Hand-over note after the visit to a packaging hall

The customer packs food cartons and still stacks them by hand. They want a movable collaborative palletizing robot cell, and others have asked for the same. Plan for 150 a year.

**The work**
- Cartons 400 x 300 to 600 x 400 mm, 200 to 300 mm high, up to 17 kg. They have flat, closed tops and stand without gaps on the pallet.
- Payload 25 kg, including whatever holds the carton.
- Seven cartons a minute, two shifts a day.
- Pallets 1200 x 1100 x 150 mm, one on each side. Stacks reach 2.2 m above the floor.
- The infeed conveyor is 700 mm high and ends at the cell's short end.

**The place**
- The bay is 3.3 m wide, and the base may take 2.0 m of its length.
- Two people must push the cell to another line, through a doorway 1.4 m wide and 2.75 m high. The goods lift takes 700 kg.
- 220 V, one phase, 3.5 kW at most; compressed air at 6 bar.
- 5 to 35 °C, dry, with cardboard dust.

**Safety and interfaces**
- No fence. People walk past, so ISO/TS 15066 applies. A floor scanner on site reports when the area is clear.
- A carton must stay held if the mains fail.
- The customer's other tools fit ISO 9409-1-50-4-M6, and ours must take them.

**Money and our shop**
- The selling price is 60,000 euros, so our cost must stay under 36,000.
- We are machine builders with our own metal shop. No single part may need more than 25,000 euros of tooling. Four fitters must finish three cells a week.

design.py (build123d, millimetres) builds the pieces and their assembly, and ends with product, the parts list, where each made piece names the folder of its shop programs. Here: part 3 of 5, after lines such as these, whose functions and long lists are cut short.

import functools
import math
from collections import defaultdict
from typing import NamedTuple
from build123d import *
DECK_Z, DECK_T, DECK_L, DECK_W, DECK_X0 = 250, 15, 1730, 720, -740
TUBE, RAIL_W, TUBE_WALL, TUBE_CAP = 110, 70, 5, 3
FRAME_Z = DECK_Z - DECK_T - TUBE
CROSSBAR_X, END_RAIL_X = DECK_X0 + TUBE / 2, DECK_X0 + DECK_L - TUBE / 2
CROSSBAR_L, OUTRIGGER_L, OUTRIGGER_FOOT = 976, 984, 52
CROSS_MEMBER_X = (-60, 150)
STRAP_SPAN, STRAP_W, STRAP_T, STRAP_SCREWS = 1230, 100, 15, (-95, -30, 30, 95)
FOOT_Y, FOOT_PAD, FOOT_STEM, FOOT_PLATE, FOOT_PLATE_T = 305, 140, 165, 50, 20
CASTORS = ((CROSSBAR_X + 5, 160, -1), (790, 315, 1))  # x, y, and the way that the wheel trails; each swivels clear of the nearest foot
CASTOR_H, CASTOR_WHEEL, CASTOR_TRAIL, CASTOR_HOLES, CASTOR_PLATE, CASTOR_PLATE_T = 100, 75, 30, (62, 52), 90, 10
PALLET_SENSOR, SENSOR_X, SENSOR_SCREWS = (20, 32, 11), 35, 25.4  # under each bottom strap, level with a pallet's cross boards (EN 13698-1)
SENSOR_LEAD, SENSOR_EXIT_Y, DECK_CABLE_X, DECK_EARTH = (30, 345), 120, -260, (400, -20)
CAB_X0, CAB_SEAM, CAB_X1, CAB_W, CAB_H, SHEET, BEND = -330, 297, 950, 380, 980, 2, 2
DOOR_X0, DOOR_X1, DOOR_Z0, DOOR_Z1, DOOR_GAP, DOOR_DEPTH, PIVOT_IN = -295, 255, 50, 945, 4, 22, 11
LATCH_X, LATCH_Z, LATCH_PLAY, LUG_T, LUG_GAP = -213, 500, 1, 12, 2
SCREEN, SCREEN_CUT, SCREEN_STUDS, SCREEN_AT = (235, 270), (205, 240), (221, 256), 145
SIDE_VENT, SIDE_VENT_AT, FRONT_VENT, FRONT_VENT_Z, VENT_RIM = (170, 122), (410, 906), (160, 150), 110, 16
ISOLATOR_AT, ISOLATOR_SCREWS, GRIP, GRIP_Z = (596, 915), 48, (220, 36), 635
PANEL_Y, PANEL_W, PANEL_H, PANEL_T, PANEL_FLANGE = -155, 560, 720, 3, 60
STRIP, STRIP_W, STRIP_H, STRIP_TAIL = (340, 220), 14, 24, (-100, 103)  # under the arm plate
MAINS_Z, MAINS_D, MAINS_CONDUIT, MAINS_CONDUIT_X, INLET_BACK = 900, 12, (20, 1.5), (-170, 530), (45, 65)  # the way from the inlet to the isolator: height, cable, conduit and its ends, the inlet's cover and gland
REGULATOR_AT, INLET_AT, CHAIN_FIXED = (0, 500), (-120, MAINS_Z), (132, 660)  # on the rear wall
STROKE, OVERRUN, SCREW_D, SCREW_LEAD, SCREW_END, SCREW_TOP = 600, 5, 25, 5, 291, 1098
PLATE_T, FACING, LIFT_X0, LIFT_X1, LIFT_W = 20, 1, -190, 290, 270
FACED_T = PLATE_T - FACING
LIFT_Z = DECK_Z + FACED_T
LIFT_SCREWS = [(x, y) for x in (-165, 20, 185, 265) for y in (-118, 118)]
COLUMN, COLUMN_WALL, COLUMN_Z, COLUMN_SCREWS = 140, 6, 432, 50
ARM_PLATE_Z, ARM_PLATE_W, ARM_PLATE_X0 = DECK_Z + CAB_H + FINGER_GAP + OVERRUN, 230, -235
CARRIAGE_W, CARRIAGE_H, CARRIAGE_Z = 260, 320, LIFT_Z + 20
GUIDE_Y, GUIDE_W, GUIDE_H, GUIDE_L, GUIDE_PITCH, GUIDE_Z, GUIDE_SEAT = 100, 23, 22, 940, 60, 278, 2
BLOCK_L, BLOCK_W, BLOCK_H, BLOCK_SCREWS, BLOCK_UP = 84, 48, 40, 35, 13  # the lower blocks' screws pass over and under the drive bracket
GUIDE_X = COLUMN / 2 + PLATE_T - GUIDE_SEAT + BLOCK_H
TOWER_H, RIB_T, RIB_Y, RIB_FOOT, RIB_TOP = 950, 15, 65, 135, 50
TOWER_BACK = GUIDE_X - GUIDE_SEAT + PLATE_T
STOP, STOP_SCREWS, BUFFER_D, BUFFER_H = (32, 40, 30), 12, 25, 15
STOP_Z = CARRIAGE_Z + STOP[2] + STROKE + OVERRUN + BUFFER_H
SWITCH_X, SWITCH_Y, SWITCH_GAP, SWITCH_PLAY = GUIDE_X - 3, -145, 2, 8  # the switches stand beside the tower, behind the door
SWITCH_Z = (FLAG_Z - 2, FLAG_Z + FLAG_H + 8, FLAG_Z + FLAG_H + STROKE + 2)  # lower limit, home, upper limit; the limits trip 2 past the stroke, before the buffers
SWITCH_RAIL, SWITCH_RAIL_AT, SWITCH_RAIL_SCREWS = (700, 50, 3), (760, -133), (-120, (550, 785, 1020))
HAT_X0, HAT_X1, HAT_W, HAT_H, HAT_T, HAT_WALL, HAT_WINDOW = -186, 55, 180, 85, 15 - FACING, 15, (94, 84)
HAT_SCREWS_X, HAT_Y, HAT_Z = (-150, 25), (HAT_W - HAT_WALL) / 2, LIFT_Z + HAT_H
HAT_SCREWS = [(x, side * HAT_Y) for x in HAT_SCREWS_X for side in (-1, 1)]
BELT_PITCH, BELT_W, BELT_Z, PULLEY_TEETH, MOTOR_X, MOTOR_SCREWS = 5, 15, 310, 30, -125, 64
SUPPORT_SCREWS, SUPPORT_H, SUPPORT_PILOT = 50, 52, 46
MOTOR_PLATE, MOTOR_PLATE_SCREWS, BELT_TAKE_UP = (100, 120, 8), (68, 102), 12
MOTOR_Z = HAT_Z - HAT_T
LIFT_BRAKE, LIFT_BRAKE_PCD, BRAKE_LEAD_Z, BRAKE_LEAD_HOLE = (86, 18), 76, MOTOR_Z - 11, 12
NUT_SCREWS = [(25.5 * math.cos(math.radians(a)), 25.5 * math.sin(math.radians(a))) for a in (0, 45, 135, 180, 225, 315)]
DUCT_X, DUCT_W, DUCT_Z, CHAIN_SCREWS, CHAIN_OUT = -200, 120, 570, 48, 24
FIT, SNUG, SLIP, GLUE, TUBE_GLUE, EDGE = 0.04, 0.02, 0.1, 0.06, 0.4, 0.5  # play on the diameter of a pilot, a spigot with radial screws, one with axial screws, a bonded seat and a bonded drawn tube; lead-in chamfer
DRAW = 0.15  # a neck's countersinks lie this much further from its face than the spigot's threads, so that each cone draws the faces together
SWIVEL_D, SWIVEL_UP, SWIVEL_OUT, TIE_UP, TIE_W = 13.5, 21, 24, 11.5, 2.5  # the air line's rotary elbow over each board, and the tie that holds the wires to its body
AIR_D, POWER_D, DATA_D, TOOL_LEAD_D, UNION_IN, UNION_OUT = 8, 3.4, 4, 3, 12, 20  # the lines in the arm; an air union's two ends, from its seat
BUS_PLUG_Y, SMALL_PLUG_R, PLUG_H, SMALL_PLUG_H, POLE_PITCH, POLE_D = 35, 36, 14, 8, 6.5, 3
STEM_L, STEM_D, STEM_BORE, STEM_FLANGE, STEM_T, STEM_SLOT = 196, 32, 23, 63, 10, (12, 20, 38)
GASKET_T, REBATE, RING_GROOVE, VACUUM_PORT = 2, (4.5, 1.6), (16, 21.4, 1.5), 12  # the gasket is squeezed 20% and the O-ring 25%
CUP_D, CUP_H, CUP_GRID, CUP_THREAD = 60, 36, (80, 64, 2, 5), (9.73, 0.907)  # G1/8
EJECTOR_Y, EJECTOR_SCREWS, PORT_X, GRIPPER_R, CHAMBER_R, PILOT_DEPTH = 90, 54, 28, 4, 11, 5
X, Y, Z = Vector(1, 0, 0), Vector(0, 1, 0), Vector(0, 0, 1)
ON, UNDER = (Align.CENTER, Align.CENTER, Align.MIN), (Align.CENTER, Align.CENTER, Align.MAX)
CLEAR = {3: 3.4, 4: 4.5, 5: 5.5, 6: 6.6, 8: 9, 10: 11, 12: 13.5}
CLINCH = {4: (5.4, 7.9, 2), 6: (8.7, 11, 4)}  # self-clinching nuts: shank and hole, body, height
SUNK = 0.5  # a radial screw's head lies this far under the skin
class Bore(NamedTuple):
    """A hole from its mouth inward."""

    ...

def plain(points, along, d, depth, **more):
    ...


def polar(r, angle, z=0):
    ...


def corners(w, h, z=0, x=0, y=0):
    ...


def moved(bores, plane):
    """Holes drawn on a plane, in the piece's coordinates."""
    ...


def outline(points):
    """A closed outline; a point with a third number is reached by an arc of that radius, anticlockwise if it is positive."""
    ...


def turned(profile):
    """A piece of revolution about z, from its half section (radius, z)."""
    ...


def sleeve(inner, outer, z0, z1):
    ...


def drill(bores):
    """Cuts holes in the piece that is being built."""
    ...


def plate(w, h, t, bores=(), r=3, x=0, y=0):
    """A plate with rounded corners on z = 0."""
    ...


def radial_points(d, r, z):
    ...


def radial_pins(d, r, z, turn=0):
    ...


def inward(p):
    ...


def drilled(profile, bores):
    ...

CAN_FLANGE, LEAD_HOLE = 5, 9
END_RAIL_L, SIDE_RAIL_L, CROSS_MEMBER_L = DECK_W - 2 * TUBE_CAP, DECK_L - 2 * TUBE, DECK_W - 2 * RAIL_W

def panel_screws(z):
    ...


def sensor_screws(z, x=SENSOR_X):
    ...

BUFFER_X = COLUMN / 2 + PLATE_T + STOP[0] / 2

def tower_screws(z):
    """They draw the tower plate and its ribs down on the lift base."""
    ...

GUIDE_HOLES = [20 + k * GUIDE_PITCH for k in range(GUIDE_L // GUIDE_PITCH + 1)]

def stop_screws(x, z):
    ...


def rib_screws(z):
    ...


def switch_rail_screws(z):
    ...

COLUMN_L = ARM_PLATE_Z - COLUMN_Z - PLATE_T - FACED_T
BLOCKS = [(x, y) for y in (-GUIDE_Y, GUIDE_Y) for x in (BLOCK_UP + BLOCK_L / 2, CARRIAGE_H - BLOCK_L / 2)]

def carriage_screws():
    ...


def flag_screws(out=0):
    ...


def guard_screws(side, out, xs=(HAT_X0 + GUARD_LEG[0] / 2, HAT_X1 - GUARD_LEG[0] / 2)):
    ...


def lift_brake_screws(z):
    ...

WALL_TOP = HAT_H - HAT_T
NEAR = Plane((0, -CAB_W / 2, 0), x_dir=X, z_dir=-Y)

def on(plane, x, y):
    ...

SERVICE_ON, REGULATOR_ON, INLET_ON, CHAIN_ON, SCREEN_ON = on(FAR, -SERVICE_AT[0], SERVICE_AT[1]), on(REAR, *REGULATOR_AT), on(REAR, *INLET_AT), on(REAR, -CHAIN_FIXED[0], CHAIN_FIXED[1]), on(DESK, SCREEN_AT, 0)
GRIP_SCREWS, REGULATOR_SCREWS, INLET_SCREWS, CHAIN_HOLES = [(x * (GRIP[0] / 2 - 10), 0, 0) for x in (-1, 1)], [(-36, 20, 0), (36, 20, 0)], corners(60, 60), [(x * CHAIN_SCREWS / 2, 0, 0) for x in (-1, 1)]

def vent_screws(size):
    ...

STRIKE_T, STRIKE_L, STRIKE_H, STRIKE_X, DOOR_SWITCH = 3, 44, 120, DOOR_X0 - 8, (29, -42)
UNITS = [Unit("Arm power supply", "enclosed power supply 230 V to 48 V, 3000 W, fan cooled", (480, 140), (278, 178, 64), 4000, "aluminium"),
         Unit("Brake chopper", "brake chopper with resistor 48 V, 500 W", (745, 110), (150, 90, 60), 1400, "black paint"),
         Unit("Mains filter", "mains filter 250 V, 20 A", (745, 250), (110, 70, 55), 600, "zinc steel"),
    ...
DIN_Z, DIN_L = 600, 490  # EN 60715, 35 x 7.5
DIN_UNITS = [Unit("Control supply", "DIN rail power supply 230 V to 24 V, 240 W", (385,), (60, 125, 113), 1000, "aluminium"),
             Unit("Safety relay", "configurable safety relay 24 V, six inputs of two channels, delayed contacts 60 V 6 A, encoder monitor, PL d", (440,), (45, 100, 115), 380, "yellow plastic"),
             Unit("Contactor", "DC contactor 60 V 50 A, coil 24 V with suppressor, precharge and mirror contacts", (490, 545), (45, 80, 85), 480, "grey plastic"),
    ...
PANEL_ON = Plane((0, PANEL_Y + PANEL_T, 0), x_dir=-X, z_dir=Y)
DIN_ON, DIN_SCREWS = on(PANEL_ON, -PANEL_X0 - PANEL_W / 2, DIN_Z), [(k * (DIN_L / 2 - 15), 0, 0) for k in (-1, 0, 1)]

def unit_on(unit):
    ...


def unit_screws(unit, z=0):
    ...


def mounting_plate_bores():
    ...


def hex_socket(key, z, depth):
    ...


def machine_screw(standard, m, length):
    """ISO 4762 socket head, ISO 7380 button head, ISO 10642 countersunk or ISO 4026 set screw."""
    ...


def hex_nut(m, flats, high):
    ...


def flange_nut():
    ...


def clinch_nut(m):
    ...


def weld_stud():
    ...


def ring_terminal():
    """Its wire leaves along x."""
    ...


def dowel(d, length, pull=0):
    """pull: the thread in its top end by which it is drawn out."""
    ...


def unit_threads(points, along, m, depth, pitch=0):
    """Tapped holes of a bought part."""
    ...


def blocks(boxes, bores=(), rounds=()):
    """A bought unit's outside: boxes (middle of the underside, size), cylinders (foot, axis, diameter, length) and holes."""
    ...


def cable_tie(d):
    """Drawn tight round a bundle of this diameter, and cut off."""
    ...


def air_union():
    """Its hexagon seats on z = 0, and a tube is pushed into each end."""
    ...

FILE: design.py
def board_plug(w, length, high):
    """A socket with its plug in it, keyed by two cut corners."""
    with BuildPart() as part:
        Box(w, length, high, align=ON)
        chamfer(part.edges().filter_by(Axis.Z).group_by(Axis.X)[0], w / 4)
    return part.part


def bus_plug(w, length, high):
    """A header with three plugs in it, each small enough to go through a wire tube on its lead."""
    with BuildPart() as part:
        add([board_plug(w, length, high / 2), board_plug(w - 0.5, POLE_PITCH, high)])
        with GridLocations(0, 2 * POLE_PITCH, 1, 2):
            Cylinder(2.8, high, align=ON)
    return part.part


def foot_pad():
    return turned([(0, 0), (FOOT_PAD / 2, 0), (FOOT_PAD / 2, 9), (16, 24, 160), (0, 24)])


def foot_stem():
    with BuildPart() as part:
        add(turned([(0, 24), (12, 24), (12, 44), (10, 44), (10, FOOT_STEM - 1), (9, FOOT_STEM), (0, FOOT_STEM)]))
        add(Pos(0, 0, 44) * hex_nut(18, 30, 14))
    return part.part


def castor_fork():
    axle = CASTOR_WHEEL / 2 - CASTOR_H
    with BuildPart() as part:
        add(Pos(0, 0, -3) * plate(CASTOR_HOLES[0] + 20, CASTOR_HOLES[1] + 20, 3, plain(corners(*CASTOR_HOLES), Z, CLEAR[8], 3), r=8))
        Cylinder(27, 19, align=UNDER)
        for y in (-16, 19):
            extrude(Plane.XZ.offset(-y) * outline([(-20, -18), (-CASTOR_TRAIL - 12, axle), (-CASTOR_TRAIL + 10, axle - 6, 12), (20, -18)]), amount=3, dir=-Y)
        with Locations(Plane((-CASTOR_TRAIL, 0, axle), z_dir=Y)):
            Cylinder(6, 38)
    return part.part


def castor_wheel():
    r = CASTOR_WHEEL / 2
    return turned([(6, -16), (10, -16), (11, -15), (r - 4, -15), (r, -11, 4), (r, 11), (r - 4, 15, 4), (11, 15), (10, 16), (6, 16)])


def guide_rail():
    """Profile rail 25, along x, standing on z = 0."""
    w = GUIDE_W / 2
    half = [(w, 0), (w, 6), (w - 3, 9), (w - 3, 13), (w, 16), (w, GUIDE_H)]
    with BuildPart() as part:
        extrude(Plane.YZ * outline(half + [(-a, b) for a, b in half[::-1]]), amount=GUIDE_L, dir=X)
        drill(plain([(s, 0, GUIDE_H) for s in GUIDE_HOLES], -Z, 7, GUIDE_H, spot=(11, 9)))
    return part.part


BLOCK_THREADS = unit_threads(corners(BLOCK_SCREWS, BLOCK_SCREWS, BLOCK_H), -Z, 6, 8)


def guide_block():
    w = GUIDE_W / 2 + 0.05
    half = [(w, GUIDE_H + 0.05), (w, 15.95), (w - 3, 12.95), (w - 3, 9.05), (w, 6.05), (w, 5.5), (BLOCK_W / 2, 5.5), (BLOCK_W / 2, BLOCK_H)]
    with BuildPart() as part:
        extrude(Plane.YZ * outline(half + [(-a, b) for a, b in half[::-1]]), amount=BLOCK_L / 2, both=True)
        drill(BLOCK_THREADS)
    return part.part


KEYS, KEY_L, SET_SCREW_AT, LOCK_NUT_Z = {17: (5, 3), 19: (6, 3.5)}, 14, 14, HAT_Z - 11  # DIN 6885: the key's width and its depth in a shaft


BRAKE_KEY_Z = MOTOR_Z - LIFT_BRAKE[1] / 2


def keyseat(d, z=BELT_Z):
    wide, deep = KEYS[d]
    with Locations((d / 2, 0, z)):
        Box(2 * deep, wide, KEY_L, mode=Mode.SUBTRACT)


def parallel_key(d):
    return blocks([((0, 0, -KEY_L / 2), (KEYS[d][0], KEYS[d][0], KEY_L))])


def ball_screw():
    """The screw with its machined end, at its height in the cell."""
    shoulder, r = HAT_Z + SUPPORT_H, SCREW_D / 2
    with BuildPart() as part:
        add(turned([(0, SCREW_END), (8, SCREW_END), (8.5, SCREW_END + EDGE), (8.5, LOCK_NUT_Z - 1), (10, LOCK_NUT_Z - 1), (10, shoulder), (r, shoulder), (r, SCREW_TOP - 1), (r - 1, SCREW_TOP), (0, SCREW_TOP)]))
        keyseat(17)
        keyseat(17, BRAKE_KEY_Z)
    return part.part


def ball_nut():
    r = SCREW_D / 2 + 0.1
    with BuildPart() as part:
        add(drilled([(r, -10), (31, -10), (31, 0), (20, 0), (20, 40), (19, 41), (r, 41)], plain([(x, y, 0) for x, y in NUT_SCREWS], -Z, CLEAR[6], 10)))
        Box(70, 48, 100, mode=Mode.INTERSECT)
    return part.part


def support_housing():
    with BuildPart() as part:
        add(plate(68, 68, 22, plain(corners(SUPPORT_SCREWS, SUPPORT_SCREWS, 22), -Z, CLEAR[6], 22, spot=(11, 10)), r=6))
        Cylinder(28.5, SUPPORT_H - 1, align=ON)
        add(sleeve(38, SUPPORT_PILOT - FIT, -3, 0))
        add(turned([(0, 0), (15.1, 0), (15.1, 9.95), (19.1, 9.95), (19.1, 40.05), (15.1, 40.05), (15.1, SUPPORT_H), (0, SUPPORT_H)]), mode=Mode.SUBTRACT)
    return part.part


def support_rings():
    return turned([(10, -1), (15, -1), (15, 10), (19, 10), (19, 40), (15, 40), (15, SUPPORT_H), (10, SUPPORT_H)])


def lift_brake():
    """It hangs under z = 0."""
    r, high = LIFT_BRAKE[0] / 2, LIFT_BRAKE[1]
    profile = [(15.4, -high), (r - 1, -high), (r, 1 - high), (r, 0), (15.4, 0), (15.4, -2.7), (r - 9, -2.7), (r - 9, -6.3), (15.4, -6.3)]
    return drilled(profile, plain(lift_brake_screws(0), -Z, CLEAR[4], high))


def lift_brake_disc():
    bore, r, high, (wide, deep) = 8.5 + FIT / 2, LIFT_BRAKE[0] / 2 - 10, LIFT_BRAKE[1], KEYS[17]
    with BuildPart() as part:
        add(turned([(bore, -high), (15, -high), (15, -6), (r, -6), (r, -3), (15, -3), (15, 0), (bore, 0)]))
        with Locations((8.5, 0)):
            Box(2 * (wide - deep + 0.3), wide, high, align=UNDER, mode=Mode.SUBTRACT)
    return part.part


MOTOR_H, MOTOR_FLANGE, MOTOR_SHAFT = 165, 10, 40


def lift_motor():
    with BuildPart() as part:
        add(plate(80, 80, MOTOR_H, r=8))
        Cylinder(35, 3, align=UNDER)
        with Locations((0, 46, MOTOR_H - 40)):
            Box(44, 12, 30, align=ON)
        add(turned([(0, -3), (9.6, -3), (9.6, 14.9), (24.5, 14.9), (24.5, 85.1), (0, 85.1)]), mode=Mode.SUBTRACT)
        with Locations(*corners(80, 80, MOTOR_FLANGE)):  # its corners are open over the flange's screws
            Box(28, 28, MOTOR_H, align=ON, mode=Mode.SUBTRACT)
        drill(plain(corners(MOTOR_SCREWS, MOTOR_SCREWS), Z, CLEAR[6], MOTOR_FLANGE))
    return part.part


def lift_motor_rotor():
    with BuildPart() as part:
        add(turned([(r, MOTOR_Z + z) for r, z in ((0, -MOTOR_SHAFT), (9, -MOTOR_SHAFT), (9.5, EDGE - MOTOR_SHAFT), (9.5, 15), (24, 15), (24, 85), (0, 85))]))
        keyseat(19)
    return part.part


PULLEY_R = PULLEY_TEETH * BELT_PITCH / (2 * math.pi) - 0.57
PULLEY_THREAD = unit_threads([(0, 17, -SET_SCREW_AT)], -Y, 5, 10)

def pulley(bore):
    half, (wide, deep) = BELT_W / 2 + 1, KEYS[bore]
    with BuildPart() as part:
        with BuildSketch():
            Circle(PULLEY_R)
            with PolarLocations(PULLEY_R - 0.5, PULLEY_TEETH, start_angle=90):
                Circle(1.65, mode=Mode.SUBTRACT)
        extrude(amount=half, both=True)
        add([sleeve(bore, 51, half, half + 1.5), sleeve(bore, 51, -half - 1.5, -half), sleeve(bore, 34, -half - 10, -half)])
        Hole(bore / 2)
        with Locations((bore / 2, 0)):
            Box(2 * (wide - deep + 0.3), wide, 60, mode=Mode.SUBTRACT)
        drill(PULLEY_THREAD)
    return part.part


def lift_belt():
    r = PULLEY_R + 0.02
    teeth = [(MOTOR_X * k / (-MOTOR_X // BELT_PITCH), side * (r - 0.5)) for side in (-1, 1) for k in range(-MOTOR_X // BELT_PITCH + 1)]
    teeth += [tuple(polar(r - 0.5, 90 + side * k * 360 / PULLEY_TEETH) + X * x)[:2] for x, side in ((0, -1), (MOTOR_X, 1)) for k in range(1, PULLEY_TEETH // 2)]
    with BuildPart() as part:
        with BuildSketch():
            with Locations((MOTOR_X / 2, 0)):
                SlotCenterToCenter(-MOTOR_X, 2 * r + 3.4)
                SlotCenterToCenter(-MOTOR_X, 2 * r, mode=Mode.SUBTRACT)
            with Locations(*teeth):
                Circle(1.45)
        extrude(amount=BELT_W / 2, both=True)
    return part.part


def barrel_sensor(d, length):
    """Its sensing face is on z = 0, its cable leaves at -z."""
    return turned([(0, -length - 6), (3, -length - 6), (d / 2 - 1.5, -length), (d / 2, -length), (d / 2, -0.5), (d / 2 - 0.5, 0), (0, 0)])


def pallet_sensor():
    """It looks along x through two lenses."""
    deep, _, thick = PALLET_SENSOR
    return blocks([((0, 0, 0), PALLET_SENSOR)], plain(sensor_screws(0, 0), Z, 3.2, thick), [((deep / 2, y, thick / 2), X, 7, 0.5) for y in (-4, 4)])


def buffer():
    return turned([(0, -12), (3, -12), (3, 0), (BUFFER_D / 2, 0), (BUFFER_D / 2, BUFFER_H - 2), (BUFFER_D / 2 - 2, BUFFER_H, 2), (0, BUFFER_H)])


def safety_strip():
    """A frame of soft safety edge; its cable leaves downward through a sleeve."""
    with BuildPart() as part:
        with BuildSketch(), Locations(((ARM_PLATE_X0 + ARM_PLATE_W / 2) / 2, 0)):
            RectangleRounded(*STRIP, 5)
            Rectangle(*(s - 2 * STRIP_W for s in STRIP), mode=Mode.SUBTRACT)
        extrude(amount=STRIP_H)
        with Locations(STRIP_TAIL):
            Cylinder(3.8, 8, align=UNDER)
    return part.part


CHAIN_THREADS = unit_threads(CHAIN_HOLES, Z, 4, 10)


def chain_end():
    """The end link of the drag chain: the cables run through it along y."""
    return blocks([((0, 0, 0), (CHAIN_SCREWS + 14, 30, 10)), ((0, 0, 0), (36, 30, 2 * CHAIN_OUT - 4))], CHAIN_THREADS + plain([(0, -15, CHAIN_OUT)], Y, 28, 30))


def grommet(hole, wall):
    r, lip = hole / 2, 2 if hole > 20 else 1
    return turned([(r - 2.5, -2), (r + lip, -2), (r + lip, 0), (r, 0), (r, wall), (r + 3, wall), (r + 3, wall + 2), (r - 2.5, wall + 2)])


def lead_grommet():
    r = LEAD_HOLE / 2
    return turned([(r - 0.8, -2.8), (r, -2.8), (r, 0), (r + 1.2, 0), (r + 1.2, 1.5), (r - 0.8, 1.5)])


def vent_grille(size):
    w, h = (s - 2 * VENT_RIM for s in size)
    with BuildPart() as part:
        add(plate(*size, 6, plain(vent_screws(size), Z, CLEAR[4], 6), r=5))
        with GridLocations(0, 9, 1, int(h // 9)):
            Box(w - 4, 4.5, 14, mode=Mode.SUBTRACT)
        with BuildSketch():
            RectangleRounded(w - 0.6, h - 0.6, 4)
            Rectangle(w - 4, h - 4, mode=Mode.SUBTRACT)
        extrude(amount=-6)
    return part.part


def fan():
    """It clips on behind its grille."""
    w, h = (s - 2 * VENT_RIM for s in FRONT_VENT)
    with BuildPart() as part:
        add(Pos(0, 0, -38) * plate(w - 0.6, h - 0.6, 32, r=4))
        add(sleeve(40, h - 8, -34, -6), mode=Mode.SUBTRACT)
        with Locations((0, 0, -36)), PolarLocations(h / 4 + 8, 4, start_angle=45):
            Box(h / 2 - 34, 34, 4, mode=Mode.SUBTRACT)
        with Locations((0, 0, -20)), PolarLocations(h / 4 + 6, 7):
            Box(h / 2 - 26, 26, 1.5, rotation=(35, 0, 0))
    return part.part


def recessed_grip():
    with BuildPart() as part:
        add(plate(*GRIP, 2, plain(GRIP_SCREWS, Z, CLEAR[4], 2), r=6))
        add(Pos(0, 0, -22) * plate(GRIP[0] - 40.6, GRIP[1] - 10.6, 22, r=4))
        add(Pos(0, 0, -20) * plate(GRIP[0] - 44, GRIP[1] - 14, 22, r=3), mode=Mode.SUBTRACT)
    return part.part


def touchscreen():
    with BuildPart() as part:
        add(plate(*SCREEN, 6, r=6))
        add(Pos(0, 0, 5.4) * plate(SCREEN[0] - 36, SCREEN[1] - 36, 1, r=1), mode=Mode.SUBTRACT)
        add(Pos(0, 0, -42) * plate(SCREEN_CUT[0] - 1, SCREEN_CUT[1] - 1, 42, r=4))
        with Locations(*corners(*SCREEN_STUDS)):
            Cylinder(2, 10, align=UNDER)
    return part.part


def button_body(collar):
    return turned([(0, -45), (10, -45), (10, -14), (11, -14), (11, 0), (14.75, 0), (14.75, collar - 2), (13, collar), (10.1, collar), (10.1, 2), (0, 2)])


STOP_TRAVEL = 5


def stop_head():
    return turned([(0, 2 + STOP_TRAVEL), (10, 2 + STOP_TRAVEL), (10, 18), (20, 20), (20, 29), (0, 36, 34)])


ISOLATOR_THREADS = unit_threads(corners(ISOLATOR_SCREWS, ISOLATOR_SCREWS, -SHEET), -Z, 4, 10)


ISOLATOR_BACK, ISOLATOR_GLAND = SHEET + 50, Vector(0, MAINS_Z - ISOLATOR_AT[1], -SHEET - 68)


def isolator_contacts():
    return blocks([((0, 0, -ISOLATOR_BACK), (58, 58, ISOLATOR_BACK - SHEET))], ISOLATOR_THREADS, [(ISOLATOR_GLAND, Z, 22, 20)])


def isolator_knob():
    with BuildPart() as part:
        add(turned([(0, -SHEET), (3, -SHEET), (3, 6), (19, 6), (18, 14), (0, 14)]))
        add(Pos(0, 0, 14) * plate(12, 44, 16, r=5))
    return part.part


LATCH_DEEP = DOOR_DEPTH + STRIKE_T + LATCH_PLAY
LATCH_THREAD = unit_threads([(0, 0, -LATCH_DEEP - 3)], Z, 5, 10)


def latch_body():
    with BuildPart() as part:
        add(plate(30, 100, 4, r=6))
        Cylinder(11, LATCH_DEEP - 0.1, align=UNDER)
        Hole(6.05)
    return part.part


def latch_handle():
    with BuildPart() as part:
        add(turned([(0, -LATCH_DEEP), (6, -LATCH_DEEP), (6, 4), (9, 4), (9, 8), (0, 8)]))
        add(Pos(0, 0, 6) * plate(16, 76, 8, r=6))
        with Locations((0, 0, 15)):  # the lock
            Cylinder(6, 1, align=UNDER)
            Box(2, 7, 10, align=UNDER, mode=Mode.SUBTRACT)
        with Locations((0, 0, -LATCH_DEEP)):
            Box(8, 8, 3, align=UNDER)
        drill(LATCH_THREAD)
    return part.part


def latch_cam():
    reach = LATCH_X - DOOR_X0 - 6
    with BuildPart() as part:
        add(Pos(0, 0, -LATCH_DEEP - 3) * plate(reach + 12, 22, 3, r=8, x=6 - reach / 2))
        Box(8.05, 8.05, 100, mode=Mode.SUBTRACT)
    return part.part


def shoulder_screw():
    """ISO 7379; its shoulder seats on z = 0."""
    with BuildPart() as part:
        add(turned([(0, -11), (3, -11), (3, 0), (4, 0), (4, 10), (6.5, 10), (6.5, 15.5), (0, 15.5)]))
        hex_socket(4, 15.5, 3.3)
    return part.part


def regulator():
    return blocks([((0, 20, 0), (88, 24, 3)), ((0, 0, 0), (50, 56, 56))], plain(REGULATOR_SCREWS, Z, CLEAR[4], 3),
                  [((0, -28, 30), -Y, 44, 95), ((0, 28, 30), Y, 34, 36), ((0, 0, 56), Z, 40, 18), ((-25, -8, 30), -X, 22, 45), ((25, -8, 30), X, 16, 18)])


def mains_inlet():
    """Its terminals lie under a closed cover with a gland."""
    return blocks([((0, 0, 0), (75, 75, 5))], plain(INLET_SCREWS, Z, CLEAR[4], 5) + plain([(0, 0, 55)], -Z, 57, 45), [((0, 0, 0), Z, 63, 55), ((0, 0, 0), -Z, 54, INLET_BACK[0]), ((0, 0, 0), -Z, 22, INLET_BACK[1])])


def conduit_bush():
    r, bore = MAINS_CONDUIT[0] / 2, MAINS_CONDUIT[0] / 2 - MAINS_CONDUIT[1]
    return turned([(bore - 1, -8), (bore, -8), (bore, 0), (r - 0.2, 0), (r - 0.2, 3), (bore, 3), (bore - 1, 2)])


def panel_unit(unit):
    """A box with ears above and below, and a row of terminals on its front."""
    w, h, deep = unit.size
    return blocks([((0, 0, 0), unit.size), ((0, 0, 0), (w, h + 28, 2)), ((0, h / 2 - 14, deep), (w - 12, 14, 10))], plain(unit_screws(unit), Z, CLEAR[4], 2))


def din_section(play):
    half = [(13.5, 0), (13.5, 6.5), (17.5, 6.5), (17.5, 7.5), (12.5, 7.5), (12.5, 1)]
    hook = [(13.6, 0), (13.6, 6.5), (17.5, 6.5), (17.5, 7.5)]
    return Plane.YZ * outline([*(hook if play else half), *[(-a, b) for a, b in (hook if play else half)[::-1]]])


def din_rail():
    with BuildPart() as part:
        extrude(din_section(False), amount=DIN_L / 2, both=True)
        drill(plain(DIN_SCREWS, Z, CLEAR[4], 1))
    return part.part


def din_unit(unit):
    w, h, deep = unit.size
    with BuildPart() as part:
        add(blocks([((0, 0, 4), (w, h, deep - 18)), ((0, 0, 4), (w, min(h - 20, 45), deep - 4))]))
        extrude(din_section(True), amount=w, both=True, mode=Mode.SUBTRACT)
    return part.part


def suction_cup():
    r = CUP_D / 2
    bellows = [(6.4, -5), (6.4, -12), (r - 4, -20), (r - 4, -22.5), (r - 9, 5 - CUP_H), (r, -CUP_H), (r - 2.4, -CUP_H), (r - 11.4, 5 - CUP_H), (r - 7, -21.2), (4, -13.5)]  # the shallow lip spreads to 62.6 when flat
    with BuildPart() as part:
        add([turned([(0.4, 7.5), (CUP_THREAD[0] / 2, 7.5), (CUP_THREAD[0] / 2, -5), *bellows, (2, -13.5), (2, 5.5), (0.4, 5.5)]), Pos(0, 0, -5) * hex_nut(6, 14, 5)])
    return part.part


EJECTOR_INLET = STEM_SLOT[1] - 2


def ejector():
    return blocks([((0, 0, 0), (2 * EJECTOR_SCREWS + 10, 60, 4)), ((0, 0, 0), (76, 60, 27))], plain([(x, 0, 0) for x in (-EJECTOR_SCREWS, EJECTOR_SCREWS)], Z, CLEAR[4], 4) + plain([(0, 0, 0)], Z, VACUUM_PORT, 12),
                  [((0, -30, EJECTOR_INLET), -Y, 14, 12), ((0, 30, 14), Y, 20, 24)])


def o_ring(bore, cord):
    with BuildPart() as part:
        Torus((bore + cord) / 2, cord / 2)
    return part.part


def port_plug():
    with BuildPart() as part:
        add(turned([(0, -8), (CUP_THREAD[0] / 2, -8), (CUP_THREAD[0] / 2, 0), (8, 0), (8, 3), (0, 3)]))
        hex_socket(5, 3, 4)
    return part.part


# ---------------------------------------------------------------- the cell: pieces, their places and the order of assembly
PIECES, MAKERS, PLACES, BODIES, JOINS, CABLES = {}, {}, defaultdict(list), defaultdict(list, frame=[]), [], []
STEEL, DC01, AL6061 = "mild steel S235", "steel DC01", "aluminium 6061-T6"
DARK, WHITE, SILVER, GREY, JET = "#333335 paint", "#f1f1f1 paint", "#bfc0c2 paint", "#8d8f92 paint", "#101012 paint"


def made(name, material, finish, **more):
    folder = name.lower().replace(" ", "_")
    PIECES[name], MAKERS[name] = {"folder": folder, "material": material, "finish": finish, **more}, globals()["make_" + folder]
    return name


def bought(name, text, make, material=None, finish=None, grams=None, threads=(), studs=(), **more):
    """threads: its tapped holes; studs: its outside threads as (diameter, pitch, from, to)."""
    listed = [{"male": False, "d": b.thread, "pitch": b.pitch, "from": b.at, "to": b.at + b.along * b.thread_depth} for b in threads]
    listed += [{"male": True, "d": d, "pitch": pitch, "from": a, "to": b} for d, pitch, a, b in studs]
    facts = {"material": material, "finish": finish, "grams": grams, "threads": listed}
    PIECES[name], MAKERS[name] = {"bought": text, **{k: v for k, v in facts.items() if v}, **more}, make
    return name


def put(piece, body, *places):
    """Places copies of a piece on a body, and gives their names."""
    names = []
    for at in places or [Location()]:
        PLACES[piece].append(at.location if isinstance(at, Plane) else at)
        names.append(f"{piece}-{len(PLACES[piece])}")
    BODIES[body] += names
    return names


def step(copies, way=None, travel=0):
    return [{"put": copies, **({"from": way, "travel": travel} if travel else {})}]


def group(name, steps, way, travel):
    return [{"group": name, "steps": steps}, *step(["@" + name], way, travel)]


def through(steps, *moves):
    """The same steps, for pieces that come in round corners: their moves from their place outward."""
    return [{"put": s["put"], "path": [move for move in moves if move.length]} for s in steps]


def join(copies, other, kind):
    JOINS.extend([copy, other[0], kind] for copy in copies)
    return copies


def screws(m, length, body, points, out, standard="ISO4762", frame=Plane.XY, lock=None):
    """Screws whose heads bear at these points of a frame and look along out; those that move or shake get thread lock, unless they hold plastic."""
    kind = {"ISO4762": "Socket screw", "ISO7380": "Button screw", "ISO10642": "Countersunk screw", "ISO4026": "Set screw"}[standard]
    lock = body != "frame" if lock is None else lock
    piece = bought(f"{kind} M{m}x{length}" + ", thread lock" * lock, f"{standard} M{m}x{length}", lambda: machine_screw(standard, m, length), finish=None if standard == "ISO4762" else "zinc steel")
    out = frame.from_local_coords(out) - frame.origin
    return step(put(piece, body, *[Plane(frame.from_local_coords(Vector(p)), z_dir=out) for p in points]), out, length + 2)


def radial_screws(d, body, face, neck):
    """The screws and dowels round a neck that ends on this face."""
    (_, m, length, long), r, z = d.radial, d.spigot[2] / 2 - SUNK, -d.radial_at
    steps = [s for p in radial_points(d, r + DRAW, z) for s in screws(m, length, body, [p], -inward(p), "ISO10642", face)]
    pin = bought(f"Pull dowel {m}x{long}", f"dowel pin with extractor thread {m} x {long}, ISO 8735", functools.partial(dowel, m, long, m // 2 + 1), "hardened steel", "bright steel", round(m * m * long / 190, 1))
    for b in moved([Bore(p, -inward(p), m, long) for p in radial_pins(d, r - long, z)], face):
        steps += step(join(put(pin, body, Plane(b.at, z_dir=b.along)), neck, "press"), b.along, long + 2)
    return steps


def latest(piece):
    return [f"{piece}-{len(PLACES[piece])}"]


def air_port(body, at):
    union = bought("Air union", "push-in bulkhead union, 8 mm tube, M16 x 1, 10 bar", air_union, "brass", "nickel", 32, studs=[(16, 1, (0, 0, 0), (0, 0, -UNION_IN))])
    return step(put(union, body, at), at.z_dir, UNION_IN + 10)


def tied(name, d, body, at, round_piece):
    tie = bought(name, f"cable tie {TIE_W} wide, for a bundle of {math.ceil(d)}", functools.partial(cable_tie, d), "PA6", "black plastic", round(d / 80, 1), flexible=True)
    return [{"put": join(put(tie, body, at), round_piece, "tie"), "in_place": "tied"}]


def grommets(hole, wall, *planes):
    piece = bought(f"Grommet {hole}x{wall}", f"open cable grommet for a hole of {hole} in a wall of {wall}", functools.partial(grommet, hole, wall), "rubber NBR", "black rubber", hole / 8)
    return step(put(piece, "frame", *planes), planes[0].z_dir, wall + 10)


def lifted(points, dz):
    return [Vector(p) + Z * dz for p in points]


def clinch_nuts(sheet, bores):
    """Nuts pressed into the far side of these holes of a cabinet piece."""
    steps = []
    for b in bores:
        m = next(m for m, sizes in CLINCH.items() if sizes[0] == b.d)
        nut = put(bought(f"Clinch nut M{m}", f"CLINCH M{m}", functools.partial(clinch_nut, m)), "frame", Plane(b.at + b.along * b.depth + Z * DECK_Z, z_dir=b.along))
        steps += step(join(nut, sheet, "press"), b.along, 5)
    return steps


def stud_on(x, y, z, out, lead=-Z):
    return Plane((x, y, z), x_dir=lead, z_dir=out)


EARTH_STUDS = {"inlet": stud_on(CAB_X0 + SHEET, 30, DECK_Z + MAINS_Z, X, Y), "terminals": stud_on(CAB_SEAM + SHEET / 2, 40, DECK_Z + 640, X),  # each earth lead has studs of its own, and a screw in the deck
               "for the cover": stud_on(CAB_SEAM + SHEET / 2, 140, DECK_Z + 590, X), "cover": stud_on(400, CAB_W / 2, DECK_Z + 660, -Y),
               "for the deck": stud_on(CAB_SEAM + SHEET / 2, DECK_EARTH[1], DECK_Z + 110, X), "deck": stud_on(*DECK_EARTH, DECK_Z, Z, -X),
               "for the door": stud_on(CAB_SEAM - SHEET / 2, -150, DECK_Z + 460, -X), "door": stud_on(190, SHEET - CAB_W / 2, DECK_Z + 460, Y),
               "for the column": stud_on(CAB_X0 + SHEET, CHAIN_FIXED[0] - 30, DECK_Z + CHAIN_FIXED[1] + 170, X), "column": stud_on(DUCT_X + SHEET, -30, DUCT_Z + 170, X)}


def earth_tag(body, at):
    return put(bought("Earth terminal", "insulated ring terminal for M6, 4 to 6 mm2", ring_terminal, "copper, tinned", "tin", 2), body, at.offset(1))


def earth_studs(sheet, *names, body="frame"):
    """Studs welded to a piece, each with a ring terminal under a serrated nut."""
    stud = bought("Earth stud", "weld stud M6 x 12, ISO 13918 PT, steel 4.8, copper plated", weld_stud, STEEL, "copper", 2.4, studs=[(6, 1, (0, 0, 2), (0, 0, 12))])
    nut = bought("Serrated nut M6", "serrated flange nut M6, class 8, zinc plated, DIN 6923", flange_nut, "steel, class 8", "zinc steel", 3.8, unit_threads([(0, 0, 0)], Z, 6, 6))
    return [s for at in map(EARTH_STUDS.get, names) for copy in (join(put(stud, body, at), sheet, "weld"), earth_tag(body, at), put(nut, body, at.offset(2))) for s in step(copy, at.z_dir, 14)]


SENSOR_Z = FRAME_Z - STRAP_T - PALLET_SENSOR[2]


def base_steps():
    across, frame_z = Rot(0, 0, 90), FRAME_Z + TUBE / 2
    rail_x, rail_y = (CROSSBAR_X + END_RAIL_X) / 2, (DECK_W - RAIL_W) / 2
    cap, foot_plate, castor_plate = (made(name, STEEL, DARK) for name in ("Tube cap", "Foot plate", "Castor plate"))
    crossbar = put(made("Crossbar", STEEL, DARK), "frame", Pos(CROSSBAR_X, 0, frame_z) * across)
    rails = put(made("Side rail", STEEL, DARK), "frame", *[Pos(rail_x, side * rail_y, frame_z) for side in (-1, 1)])
    members = put(made("Cross member", STEEL, DARK), "frame", *[Pos(x, 0, frame_z) * across for x in CROSS_MEMBER_X])
    end = put(made("End rail", STEEL, DARK), "frame", Pos(END_RAIL_X, 0, frame_z) * across)
    deck = put(made("Deck plate", STEEL, DARK), "frame", Pos(0, 0, DECK_Z - DECK_T))
    for rail in rails:
        join(crossbar + members + end + deck, [rail], "weld")
    join(crossbar + end, deck, "weld")
    steps = step(crossbar) + step(rails, X, 50) + step(members, Z, TUBE + 5) + step(end, X, 50)
    feet = [(x, side * FOOT_Y) for x in (CROSSBAR_X, END_RAIL_X) for side in (-1, 1)]
    castors = {(x, side * y): trail for x, y, trail in CASTORS for side in (-1, 1)}
    for side in (-1, 1):
        steps += step(join(put(cap, "frame", Plane((END_RAIL_X, side * END_RAIL_L / 2, frame_z), x_dir=X, z_dir=Y * side)), end, "weld"), Y * side, 20)
    for (x, y), tube in zip(feet, 2 * crossbar + 2 * end):
        steps += step(join(put(foot_plate, "frame", Pos(x, y, FRAME_Z - FOOT_PLATE_T)), [tube], "weld"), -Z, 20)
    for (x, y), tube in zip(castors, 2 * crossbar + rails):
        steps += step(join(put(castor_plate, "frame", Pos(x, y, FRAME_Z - CASTOR_PLATE_T)), [tube], "weld"), -Z, 20)

    def sleeves(tube, joint_y, offsets):
        return step(join(put(made("Strap sleeve", STEEL, DARK), "frame", *[Pos(CROSSBAR_X, joint_y + s, FRAME_Z) for s in offsets]), tube, "weld"), -Z, TUBE + 5)

    steps += step(deck, Z, 30) + sleeves(crossbar, 0, [side * (CROSSBAR_L / 2 + s) for side in (-1, 1) for s in STRAP_SCREWS[:2]])
    for side in (-1, 1):
        joint_y, tip_y = side * CROSSBAR_L / 2, side * (CROSSBAR_L / 2 + OUTRIGGER_L)
        feet.append((CROSSBAR_X, tip_y - side * OUTRIGGER_FOOT))
        arm = put(made("Outrigger", STEEL, DARK), "frame", Pos(CROSSBAR_X, (joint_y + tip_y) / 2, frame_z) * Rot(0, 0, side * 90))
        parts = step(arm) + step(join(put(cap, "frame", Plane((CROSSBAR_X, tip_y, frame_z), x_dir=X, z_dir=Y * side)), arm, "weld"), Y * side, 20)
        parts += step(join(put(foot_plate, "frame", Pos(*feet[-1], FRAME_Z - FOOT_PLATE_T)), arm, "weld"), -Z, 20)
        parts += sleeves(arm, joint_y, [side * s for s in STRAP_SCREWS[2:]])
        steps += group(f"outrigger {side + 2}", parts, Y * side, 50)
        steps += step(put(made("Top strap", STEEL, DARK), "frame", Pos(CROSSBAR_X, joint_y, DECK_Z - DECK_T)), Z, 30)
        steps += step(put(made("Bottom strap", STEEL, DARK), "frame", Pos(CROSSBAR_X, joint_y, FRAME_Z - STRAP_T)), -Z, 30)
        steps += screws(10, 130, "frame", [(CROSSBAR_X, joint_y + s, DECK_Z - 10.5) for s in STRAP_SCREWS], Z)
    text = "heavy swivel castor, top plate 82 x 72, 75 x 30 cast polyamide, 350 kg"
    fork, wheel = bought("Castor fork", text, castor_fork, "steel", "zinc steel", 680), bought("Castor wheel", text, castor_wheel, "PA6", "black plastic", 220)
    for (x, y), trail in castors.items():  # they hang clear of the floor while the feet are down, and are drawn without their swivel and axle
        top = FRAME_Z - CASTOR_PLATE_T
        steps += step(put(fork, "frame", Pos(x, y, top) * Rot(0, 0, 90 + 90 * trail)) + put(wheel, "frame", Plane((x + trail * CASTOR_TRAIL, y, top - CASTOR_H + CASTOR_WHEEL / 2), z_dir=Y)), -Z, 20)
    steps += through(screws(8, 12, "frame", [p for x, y in castors for p in corners(*CASTOR_HOLES, FRAME_Z - CASTOR_PLATE_T - 3, x, y)], -Z), -Z * CASTOR_H)
    text = "levelling foot M20, base 140, 20 kN"
    pad, stem = bought("Levelling foot pad", text, foot_pad, "PA6-GF30", "black plastic", 300), bought("Levelling foot stem", text, foot_stem, "stainless steel", "bright steel", 400, studs=[(20, 2.5, (0, 0, FOOT_STEM), (0, 0, 58))])
    nut = bought("Thin nut M20", "ISO4035 M20", lambda: hex_nut(20, 30, 10))
    for k, (x, y) in enumerate(feet):  # each is screwed to its height and locked by its nut; drawn fixed
        parts = step(put(pad, "frame", Pos(x, y)) + put(stem, "frame", Pos(x, y))) + step(put(nut, "frame", Pos(x, y, FRAME_Z - FOOT_PLATE_T - 10)), Z, 70)
        steps += group(f"foot {k + 1}", parts, -Z, 60)
    steps += grommets(16, TUBE_WALL, *[Plane((CROSSBAR_X + TUBE / 2 - TUBE_WALL, side * SENSOR_EXIT_Y, frame_z), z_dir=X) for side in (-1, 1)])
    steps += grommets(16, TUBE_WALL, *[Plane((CROSSBAR_X + SENSOR_LEAD[0], side * SENSOR_LEAD[1], FRAME_Z + TUBE_WALL), z_dir=-Z) for side in (-1, 1)])
    earth, washer = EARTH_STUDS["deck"], bought("Toothed washer", "toothed lock washer 6.4 x 11, DIN 6798", lambda: sleeve(6.4, 11, 0, 1), "spring steel", "zinc steel", 0.4)
    steps += step(put(washer, "frame", earth), Z, 10) + step(earth_tag("frame", earth), Z, 10) + screws(6, 12, "frame", [(0, 0, 2)], Z, frame=earth)
    steps += grommets(24, DECK_T, Plane((DECK_CABLE_X, 0, DECK_Z - DECK_T)))
    sensor = bought("Pallet sensor", "photoelectric sensor 32 x 20 x 11 with background suppression, 24 V, 300 mm", pallet_sensor, "PBT", "black plastic", 20)
    for side in (-1, 1):
        under = Plane((CROSSBAR_X, side * CROSSBAR_L / 2, SENSOR_Z))
        steps += step(put(sensor, "frame", on(under, SENSOR_X, 0)), -Z, 20) + screws(3, 16, "frame", sensor_screws(0), -Z, frame=under)
    return steps


def upright(x, z):
    """The place of a lift plate that stands with its underside at x."""
    return Plane((x, 0, z), x_dir=Z, z_dir=-X)


CHAIN_MOVING = Plane((DUCT_X + SHEET, 0, DUCT_Z + 25), x_dir=Y, z_dir=X)
CABINET = Plane.XY.offset(DECK_Z)
CHAIN_STILL = Plane(CHAIN_ON.origin + X * SHEET + Z * DECK_Z, x_dir=Y, z_dir=X)

def lift_steps():
    tower_on, guide_on, carriage_on = upright(TOWER_BACK, LIFT_Z), upright(GUIDE_X, GUIDE_Z), upright(COLUMN / 2 + PLATE_T, CARRIAGE_Z)
    steps = step(put(made("Lift base", STEEL, GREY), "frame", Pos(0, 0, DECK_Z))) + step(put(made("Tower plate", STEEL, GREY), "frame", tower_on), Z, 20)
    steps += step(put(made("Tower rib", STEEL, GREY), "frame", *[Plane((TOWER_BACK, y + RIB_T / 2, LIFT_Z), x_dir=X, z_dir=-Y) for y in (-RIB_Y, RIB_Y)]), X, 150)
    steps += screws(8, 25, "frame", rib_screws(PLATE_T - 8.5), Z, frame=tower_on, lock=True) + screws(8, 25, "frame", tower_screws(DECK_Z + 8.5), -Z, lock=True)  # bolted, so that no weld warps the rails' seats
    text = "profile rail and carriage 25, standard, 940 long, 26.5 kN"
    rail, block = bought("Profile rail 25", text, guide_rail, "bearing steel", "bright steel", 3020), bought("Rail block 25", text, guide_block, "bearing steel", "grey steel", 510, BLOCK_THREADS)
    block_on = lambda x, y: on(guide_on, x + CARRIAGE_Z - GUIDE_Z, y)
    for y in (-GUIDE_Y, GUIDE_Y):
        copies = put(rail, "frame", on(guide_on, 0, y))
        steps += step(copies, -X, 20) + screws(6, 30, "frame", [(s, y, GUIDE_H - 9) for s in GUIDE_HOLES], Z, frame=guide_on)
        for x, _ in BLOCKS[:2]:
            steps += step(put(block, "column", block_on(x, y)), Z, GUIDE_L)
    stop = made("Stop block", STEEL, "zinc steel")
    rubber = bought("Rubber buffer", "polyurethane stop buffer 25 x 15, one stud M6", buffer, "rubber PU", "black rubber", 16, studs=[(6, 1, (0, 0, 0), (0, 0, -12))])
    stop_x = GUIDE_X - GUIDE_SEAT - STOP[0] / 2
    steps += step(put(rubber, "frame", Pos(BUFFER_X, 0, LIFT_Z)), Z, 20)
    steps += group("upper stop", step(put(stop, "frame", Pos(stop_x, 0, STOP_Z + STOP[2] / 2) * Rot(0, 0, 180))) + step(put(rubber, "frame", Plane((stop_x, 0, STOP_Z), z_dir=-Z)), -Z, 20), -X, 20)
    steps += screws(6, 30, "frame", stop_screws(STOP_Z - LIFT_Z, 0), -Z, frame=tower_on, lock=True)
    switch = bought("Lift switch", "inductive limit switch M12, 24 V, 4 mm, with plug", lambda: barrel_sensor(12, 40), "brass", "nickel", 25, studs=[(12, 1, (0, 0, -0.5), (0, 0, -40))])
    nut, back = bought("Thin nut M12", "ISO4035 M12x1", lambda: hex_nut(12, 18, 6)), TOWER_BACK + SWITCH_RAIL[2]
    row = lambda x, way: [Plane((x, SWITCH_Y, z), x_dir=Z, z_dir=way) for z in SWITCH_Z]
    parts = step(put(made("Switch rail", "galvanised steel DX51D", "zinc steel"), "frame", upright(back, LIFT_Z))) + step(put(switch, "frame", *row(SWITCH_X, -X)), X, 30)
    parts += step(put(nut, "frame", *row(TOWER_BACK, -X)), -X, 30) + step(put(nut, "frame", *row(back, X)), X, 30)
    steps += group("switch rail", parts, X, 30) + screws(6, 16, "frame", switch_rail_screws(-SWITCH_RAIL[2]), -Z, frame=tower_on, lock=True)

    column = put(made("Column", STEEL, GREY), "column", Pos(0, 0, COLUMN_Z + FACED_T + COLUMN_L / 2) * Rot(0, 90, 0))
    nut_plate = join(put(made("Nut plate", STEEL, GREY), "column", Pos(0, 0, COLUMN_Z)), column, "weld")
    parts = step(column) + step(nut_plate, -Z, 20)
    parts += step(join(put(made("Column cap", STEEL, GREY), "column", Pos(0, 0, ARM_PLATE_Z - PLATE_T)), column, "weld"), Z, 20)
    carriage = join(put(made("Carriage plate", STEEL, GREY), "column", carriage_on), column, "weld")
    parts += step(join(carriage, nut_plate, "weld"), X, 20)  # a MAG fillet of 8 under the nut plate runs round into the two side seams, and takes the pull of the lower blocks
    parts += step(put(made("Switch flag", "galvanised steel DX51D", "zinc steel"), "column", carriage_on), -Y, 20) + screws(4, 8, "column", flag_screws(SHEET), -Y, "ISO7380", carriage_on)
    duct = join(put(made("Cable duct", DC01, GREY), "column", Pos(0, 0, DUCT_Z)), column, "weld")
    parts += group("duct", step(duct) + earth_studs(duct, "column", body="column"), -X, 20)
    end = bought("Drag chain end", "end bracket with strain relief for a round drag chain 30", chain_end, "PA6", "black plastic", 60, CHAIN_THREADS)
    parts += step(put(end, "column", CHAIN_MOVING), -Z, 60) + screws(4, 10, "column", lifted(CHAIN_HOLES, -SHEET), -Z, "ISO7380", CHAIN_MOVING, lock=False)
    parts += step(put(stop, "column", Pos(BUFFER_X, 0, CARRIAGE_Z + STOP[2] / 2)), X, 20) + screws(6, 30, "column", carriage_screws()[-2:], Z, frame=carriage_on)
    text = "ball screw and nut 25 x 5, thread 690 long, 16.9 kN"
    screw = put(bought("Ball screw", text, ball_screw, "hardened steel", "bright steel", 2850, studs=[(20, 1, (0, 0, LOCK_NUT_Z - 1), (0, 0, HAT_Z - 1))]), "lift screw")
    parts += step(screw + put(bought("Ball nut", text, ball_nut, "hardened steel", "grey steel", 430), "column", Pos(0, 0, COLUMN_Z)), -Z, SCREW_TOP - COLUMN_Z + 10)
    parts += screws(6, 20, "column", [(x, y, COLUMN_Z - 10) for x, y in NUT_SCREWS], -Z)
    drive = step(put(made("Drive bracket", STEEL, "zinc steel"), "frame", Pos(0, 0, MOTOR_Z)))
    text = "ball screw fixed bearing unit 20, two angular contact bearings, flange 68, pilot 46"
    rings = put(bought("Screw bearing rings", text, support_rings, "bearing steel", "bright steel", 160), "lift screw", Pos(0, 0, HAT_Z))  # clamped between the screw's shoulder and the lock nut
    drive += step(put(bought("Screw bearing housing", text, support_housing, "steel", "blackened steel", 900), "frame", Pos(0, 0, HAT_Z)) + rings, Z, 20)
    drive += screws(6, 20, "frame", corners(SUPPORT_SCREWS, SUPPORT_SCREWS, HAT_Z + 12), Z, lock=True)

    def key_in(body, x, z, bore):
        wide, deep = KEYS[bore]
        key = bought(f"Parallel key {wide}", f"parallel key DIN6885 {wide} x {wide} x {KEY_L}, steel C45", functools.partial(parallel_key, bore), "steel", "bright steel", 3)
        return step(put(key, body, Pos(x + bore / 2 - deep + wide / 2, 0, z)), X, 6)

    def keyed_pulley(name, body, x, bore, hub):
        """hub: 1 if it points down, -1 if up."""
        frame = Plane((x, 0, BELT_Z), x_dir=X, z_dir=Z * hub)
        wheel = bought(name, f"timing pulley HTD 5M, 30 teeth, 15 mm belt, bore {bore}, keyway", functools.partial(pulley, bore), "aluminium", "aluminium", 90, PULLEY_THREAD)
        return key_in(body, x, BELT_Z, bore) + step(put(wheel, body, frame), -Z, 40) + screws(5, 8, body, [(0, bore / 2 + 8, -SET_SCREW_AT)], Y, "ISO4026", frame)

    text = "servo motor 750 W, 230 V, 2.4 N m, 3000 rpm, with brake 3.2 N m and absolute encoder"
    motor = put(bought("Lift motor", text, lift_motor, "aluminium", "black paint", 2900), "frame", Pos(MOTOR_X, 0, MOTOR_Z))
    motor = step(motor + put(bought("Lift motor rotor", text, lift_motor_rotor, "steel", "bright steel", 800), "lift rotor", Pos(MOTOR_X, 0)))
    drive += step(put(made("Motor plate", STEEL, "zinc steel"), "frame", Pos(MOTOR_X, 0, MOTOR_Z - MOTOR_PLATE[2])), -Z, 20)
    drive += screws(6, 20, "frame", corners(*MOTOR_PLATE_SCREWS, HAT_Z, MOTOR_X), Z, lock=True)
    drive += group("lift motor", motor + keyed_pulley("Motor pulley", "lift rotor", MOTOR_X, 19, -1), Z, 60)
    drive += screws(6, 16, "frame", corners(MOTOR_SCREWS, MOTOR_SCREWS, MOTOR_Z + MOTOR_FLANGE, MOTOR_X), Z, lock=True)
    parts += group("lift drive", drive, -Z, 130)
    lock = bought("Bearing lock nut", "bearing lock nut M20 x 1, with locking screw", lambda: hex_nut(20, 30, 10), "steel", "blackened steel", 35, unit_threads([(0, 0, 0)], Z, 20, 10, 1))
    parts += step(put(lock, "lift screw", Pos(0, 0, LOCK_NUT_Z)), -Z, 70) + key_in("lift screw", 0, BRAKE_KEY_Z, 17)
    # The load turns the screw back with 1 N m. This brake holds it without the belt, and closes as soon as its pulses differ from the motor's.
    text = f"spring-applied brake 4 N m, 24 V, with pulse encoder, bore 17 with keyway, {LIFT_BRAKE[0]} x {LIFT_BRAKE[1]}"
    brake = put(bought("Lift brake", text, lift_brake, "steel", "zinc steel", 600), "frame", Pos(0, 0, MOTOR_Z))
    parts += step(brake + put(bought("Lift brake disc", text, lift_brake_disc, "steel with friction lining", "grey steel", 110), "lift screw", Pos(0, 0, MOTOR_Z)), -Z, 55)
    parts += screws(4, 25, "frame", lift_brake_screws(MOTOR_Z - LIFT_BRAKE[1]), -Z, lock=True) + keyed_pulley("Screw pulley", "lift screw", 0, 17, 1)
    belt = bought("Lift belt", "timing belt HTD 5M, 15 wide, endless, 400 long, 80 teeth", lift_belt, "rubber CR", "black rubber", 21)
    parts += [{"put": put(belt, "frame", Pos(0, 0, BELT_Z)), "in_place": "wound"}]  # it is slipped over the pulleys with the motor slid in, and tightened by sliding it back
    steps += group("column", parts, -X, 320) + screws(6, 25, "column", carriage_screws()[:-2], Z, frame=carriage_on)
    for side in (-1, 1):
        steps += step(put(made("Bracket wall", STEEL, "zinc steel"), "frame", Pos(0, side * HAT_Y, LIFT_Z)), Y * side, 70)
    steps += screws(8, 100, "frame", [(x, y, HAT_Z) for x, y in HAT_SCREWS], Z, lock=True)  # tightened with the lift at the bottom, where the nut centres the screw
    steps += grommets(BRAKE_LEAD_HOLE, HAT_WALL, Plane((0, HAT_Y - HAT_WALL / 2, BRAKE_LEAD_Z), z_dir=Y))
    guard = made("Belt guard", "galvanised steel DX51D", "zinc steel")
    steps += step(put(guard, "frame", Pos(HAT_X0, 0, LIFT_Z) * Rot(0, 0, 180)), -X, 30) + through(step(put(guard, "frame", Pos(HAT_X1, 0, LIFT_Z))), Z * (WALL_TOP + 3), Y * 240)
    for side in (-1, 1):
        steps += screws(4, 8, "frame", lifted(guard_screws(side, SHEET), LIFT_Z), Y * side, "ISO7380")
    return group("lift", steps, Z, 30) + screws(12, 35, "frame", [(x, y, LIFT_Z) for x, y in LIFT_SCREWS], Z)


def raised(plane):
    """A plane of the cabinet, in the cell."""
    return Plane(plane.origin + Z * DECK_Z, x_dir=plane.x_dir, z_dir=plane.z_dir)


def din_on(x):
    return raised(on(PANEL_ON, -x, DIN_Z))


def electrics_steps():
    sheet = put(made("Mounting plate", "galvanised steel DX51D", "zinc steel"), "frame", CABINET)
    steps = step(sheet) + clinch_nuts(sheet, mounting_plate_bores())
    for unit in UNITS:
        frame = raised(unit_on(unit))
        steps += step(put(bought(unit.name, unit.text, functools.partial(panel_unit, unit), "steel and plastics", unit.finish, unit.grams), "frame", frame), Y, 80)
        steps += screws(4, 8, "frame", unit_screws(unit, 2), Z, "ISO7380", frame)
    rail = put(bought("DIN rail", f"DIN rail 35 x 7.5, EN 60715, {DIN_L} long", din_rail, "steel", "zinc steel", 160), "frame", raised(DIN_ON))
    parts = step(rail)
    for unit in DIN_UNITS:
        piece = bought(unit.name, unit.text + ", with rail clip", functools.partial(din_unit, unit), "PC V0", unit.finish, unit.grams)
        for x in unit.at:
            parts += step(join(put(piece, "frame", din_on(x)), rail, "clamp"), X, DIN_L + 60)
    steps += group("DIN rail", parts, Y, 80) + screws(4, 8, "frame", lifted(DIN_SCREWS, 1), Z, "ISO7380", raised(DIN_ON))
    return group("electrics", steps, Z, 30) + screws(6, 16, "frame", panel_screws(DECK_Z + PANEL_T), Z)


LATCH_ON, DOOR_SWITCH_GAP = raised(on(NEAR, LATCH_X, LATCH_Z)), 1.5
DOOR_SWITCH_ON = raised(on(NEAR, STRIKE_X + DOOR_SWITCH[0], LATCH_Z + DOOR_SWITCH[1])).offset(-SHEET - DOOR_SWITCH_GAP)
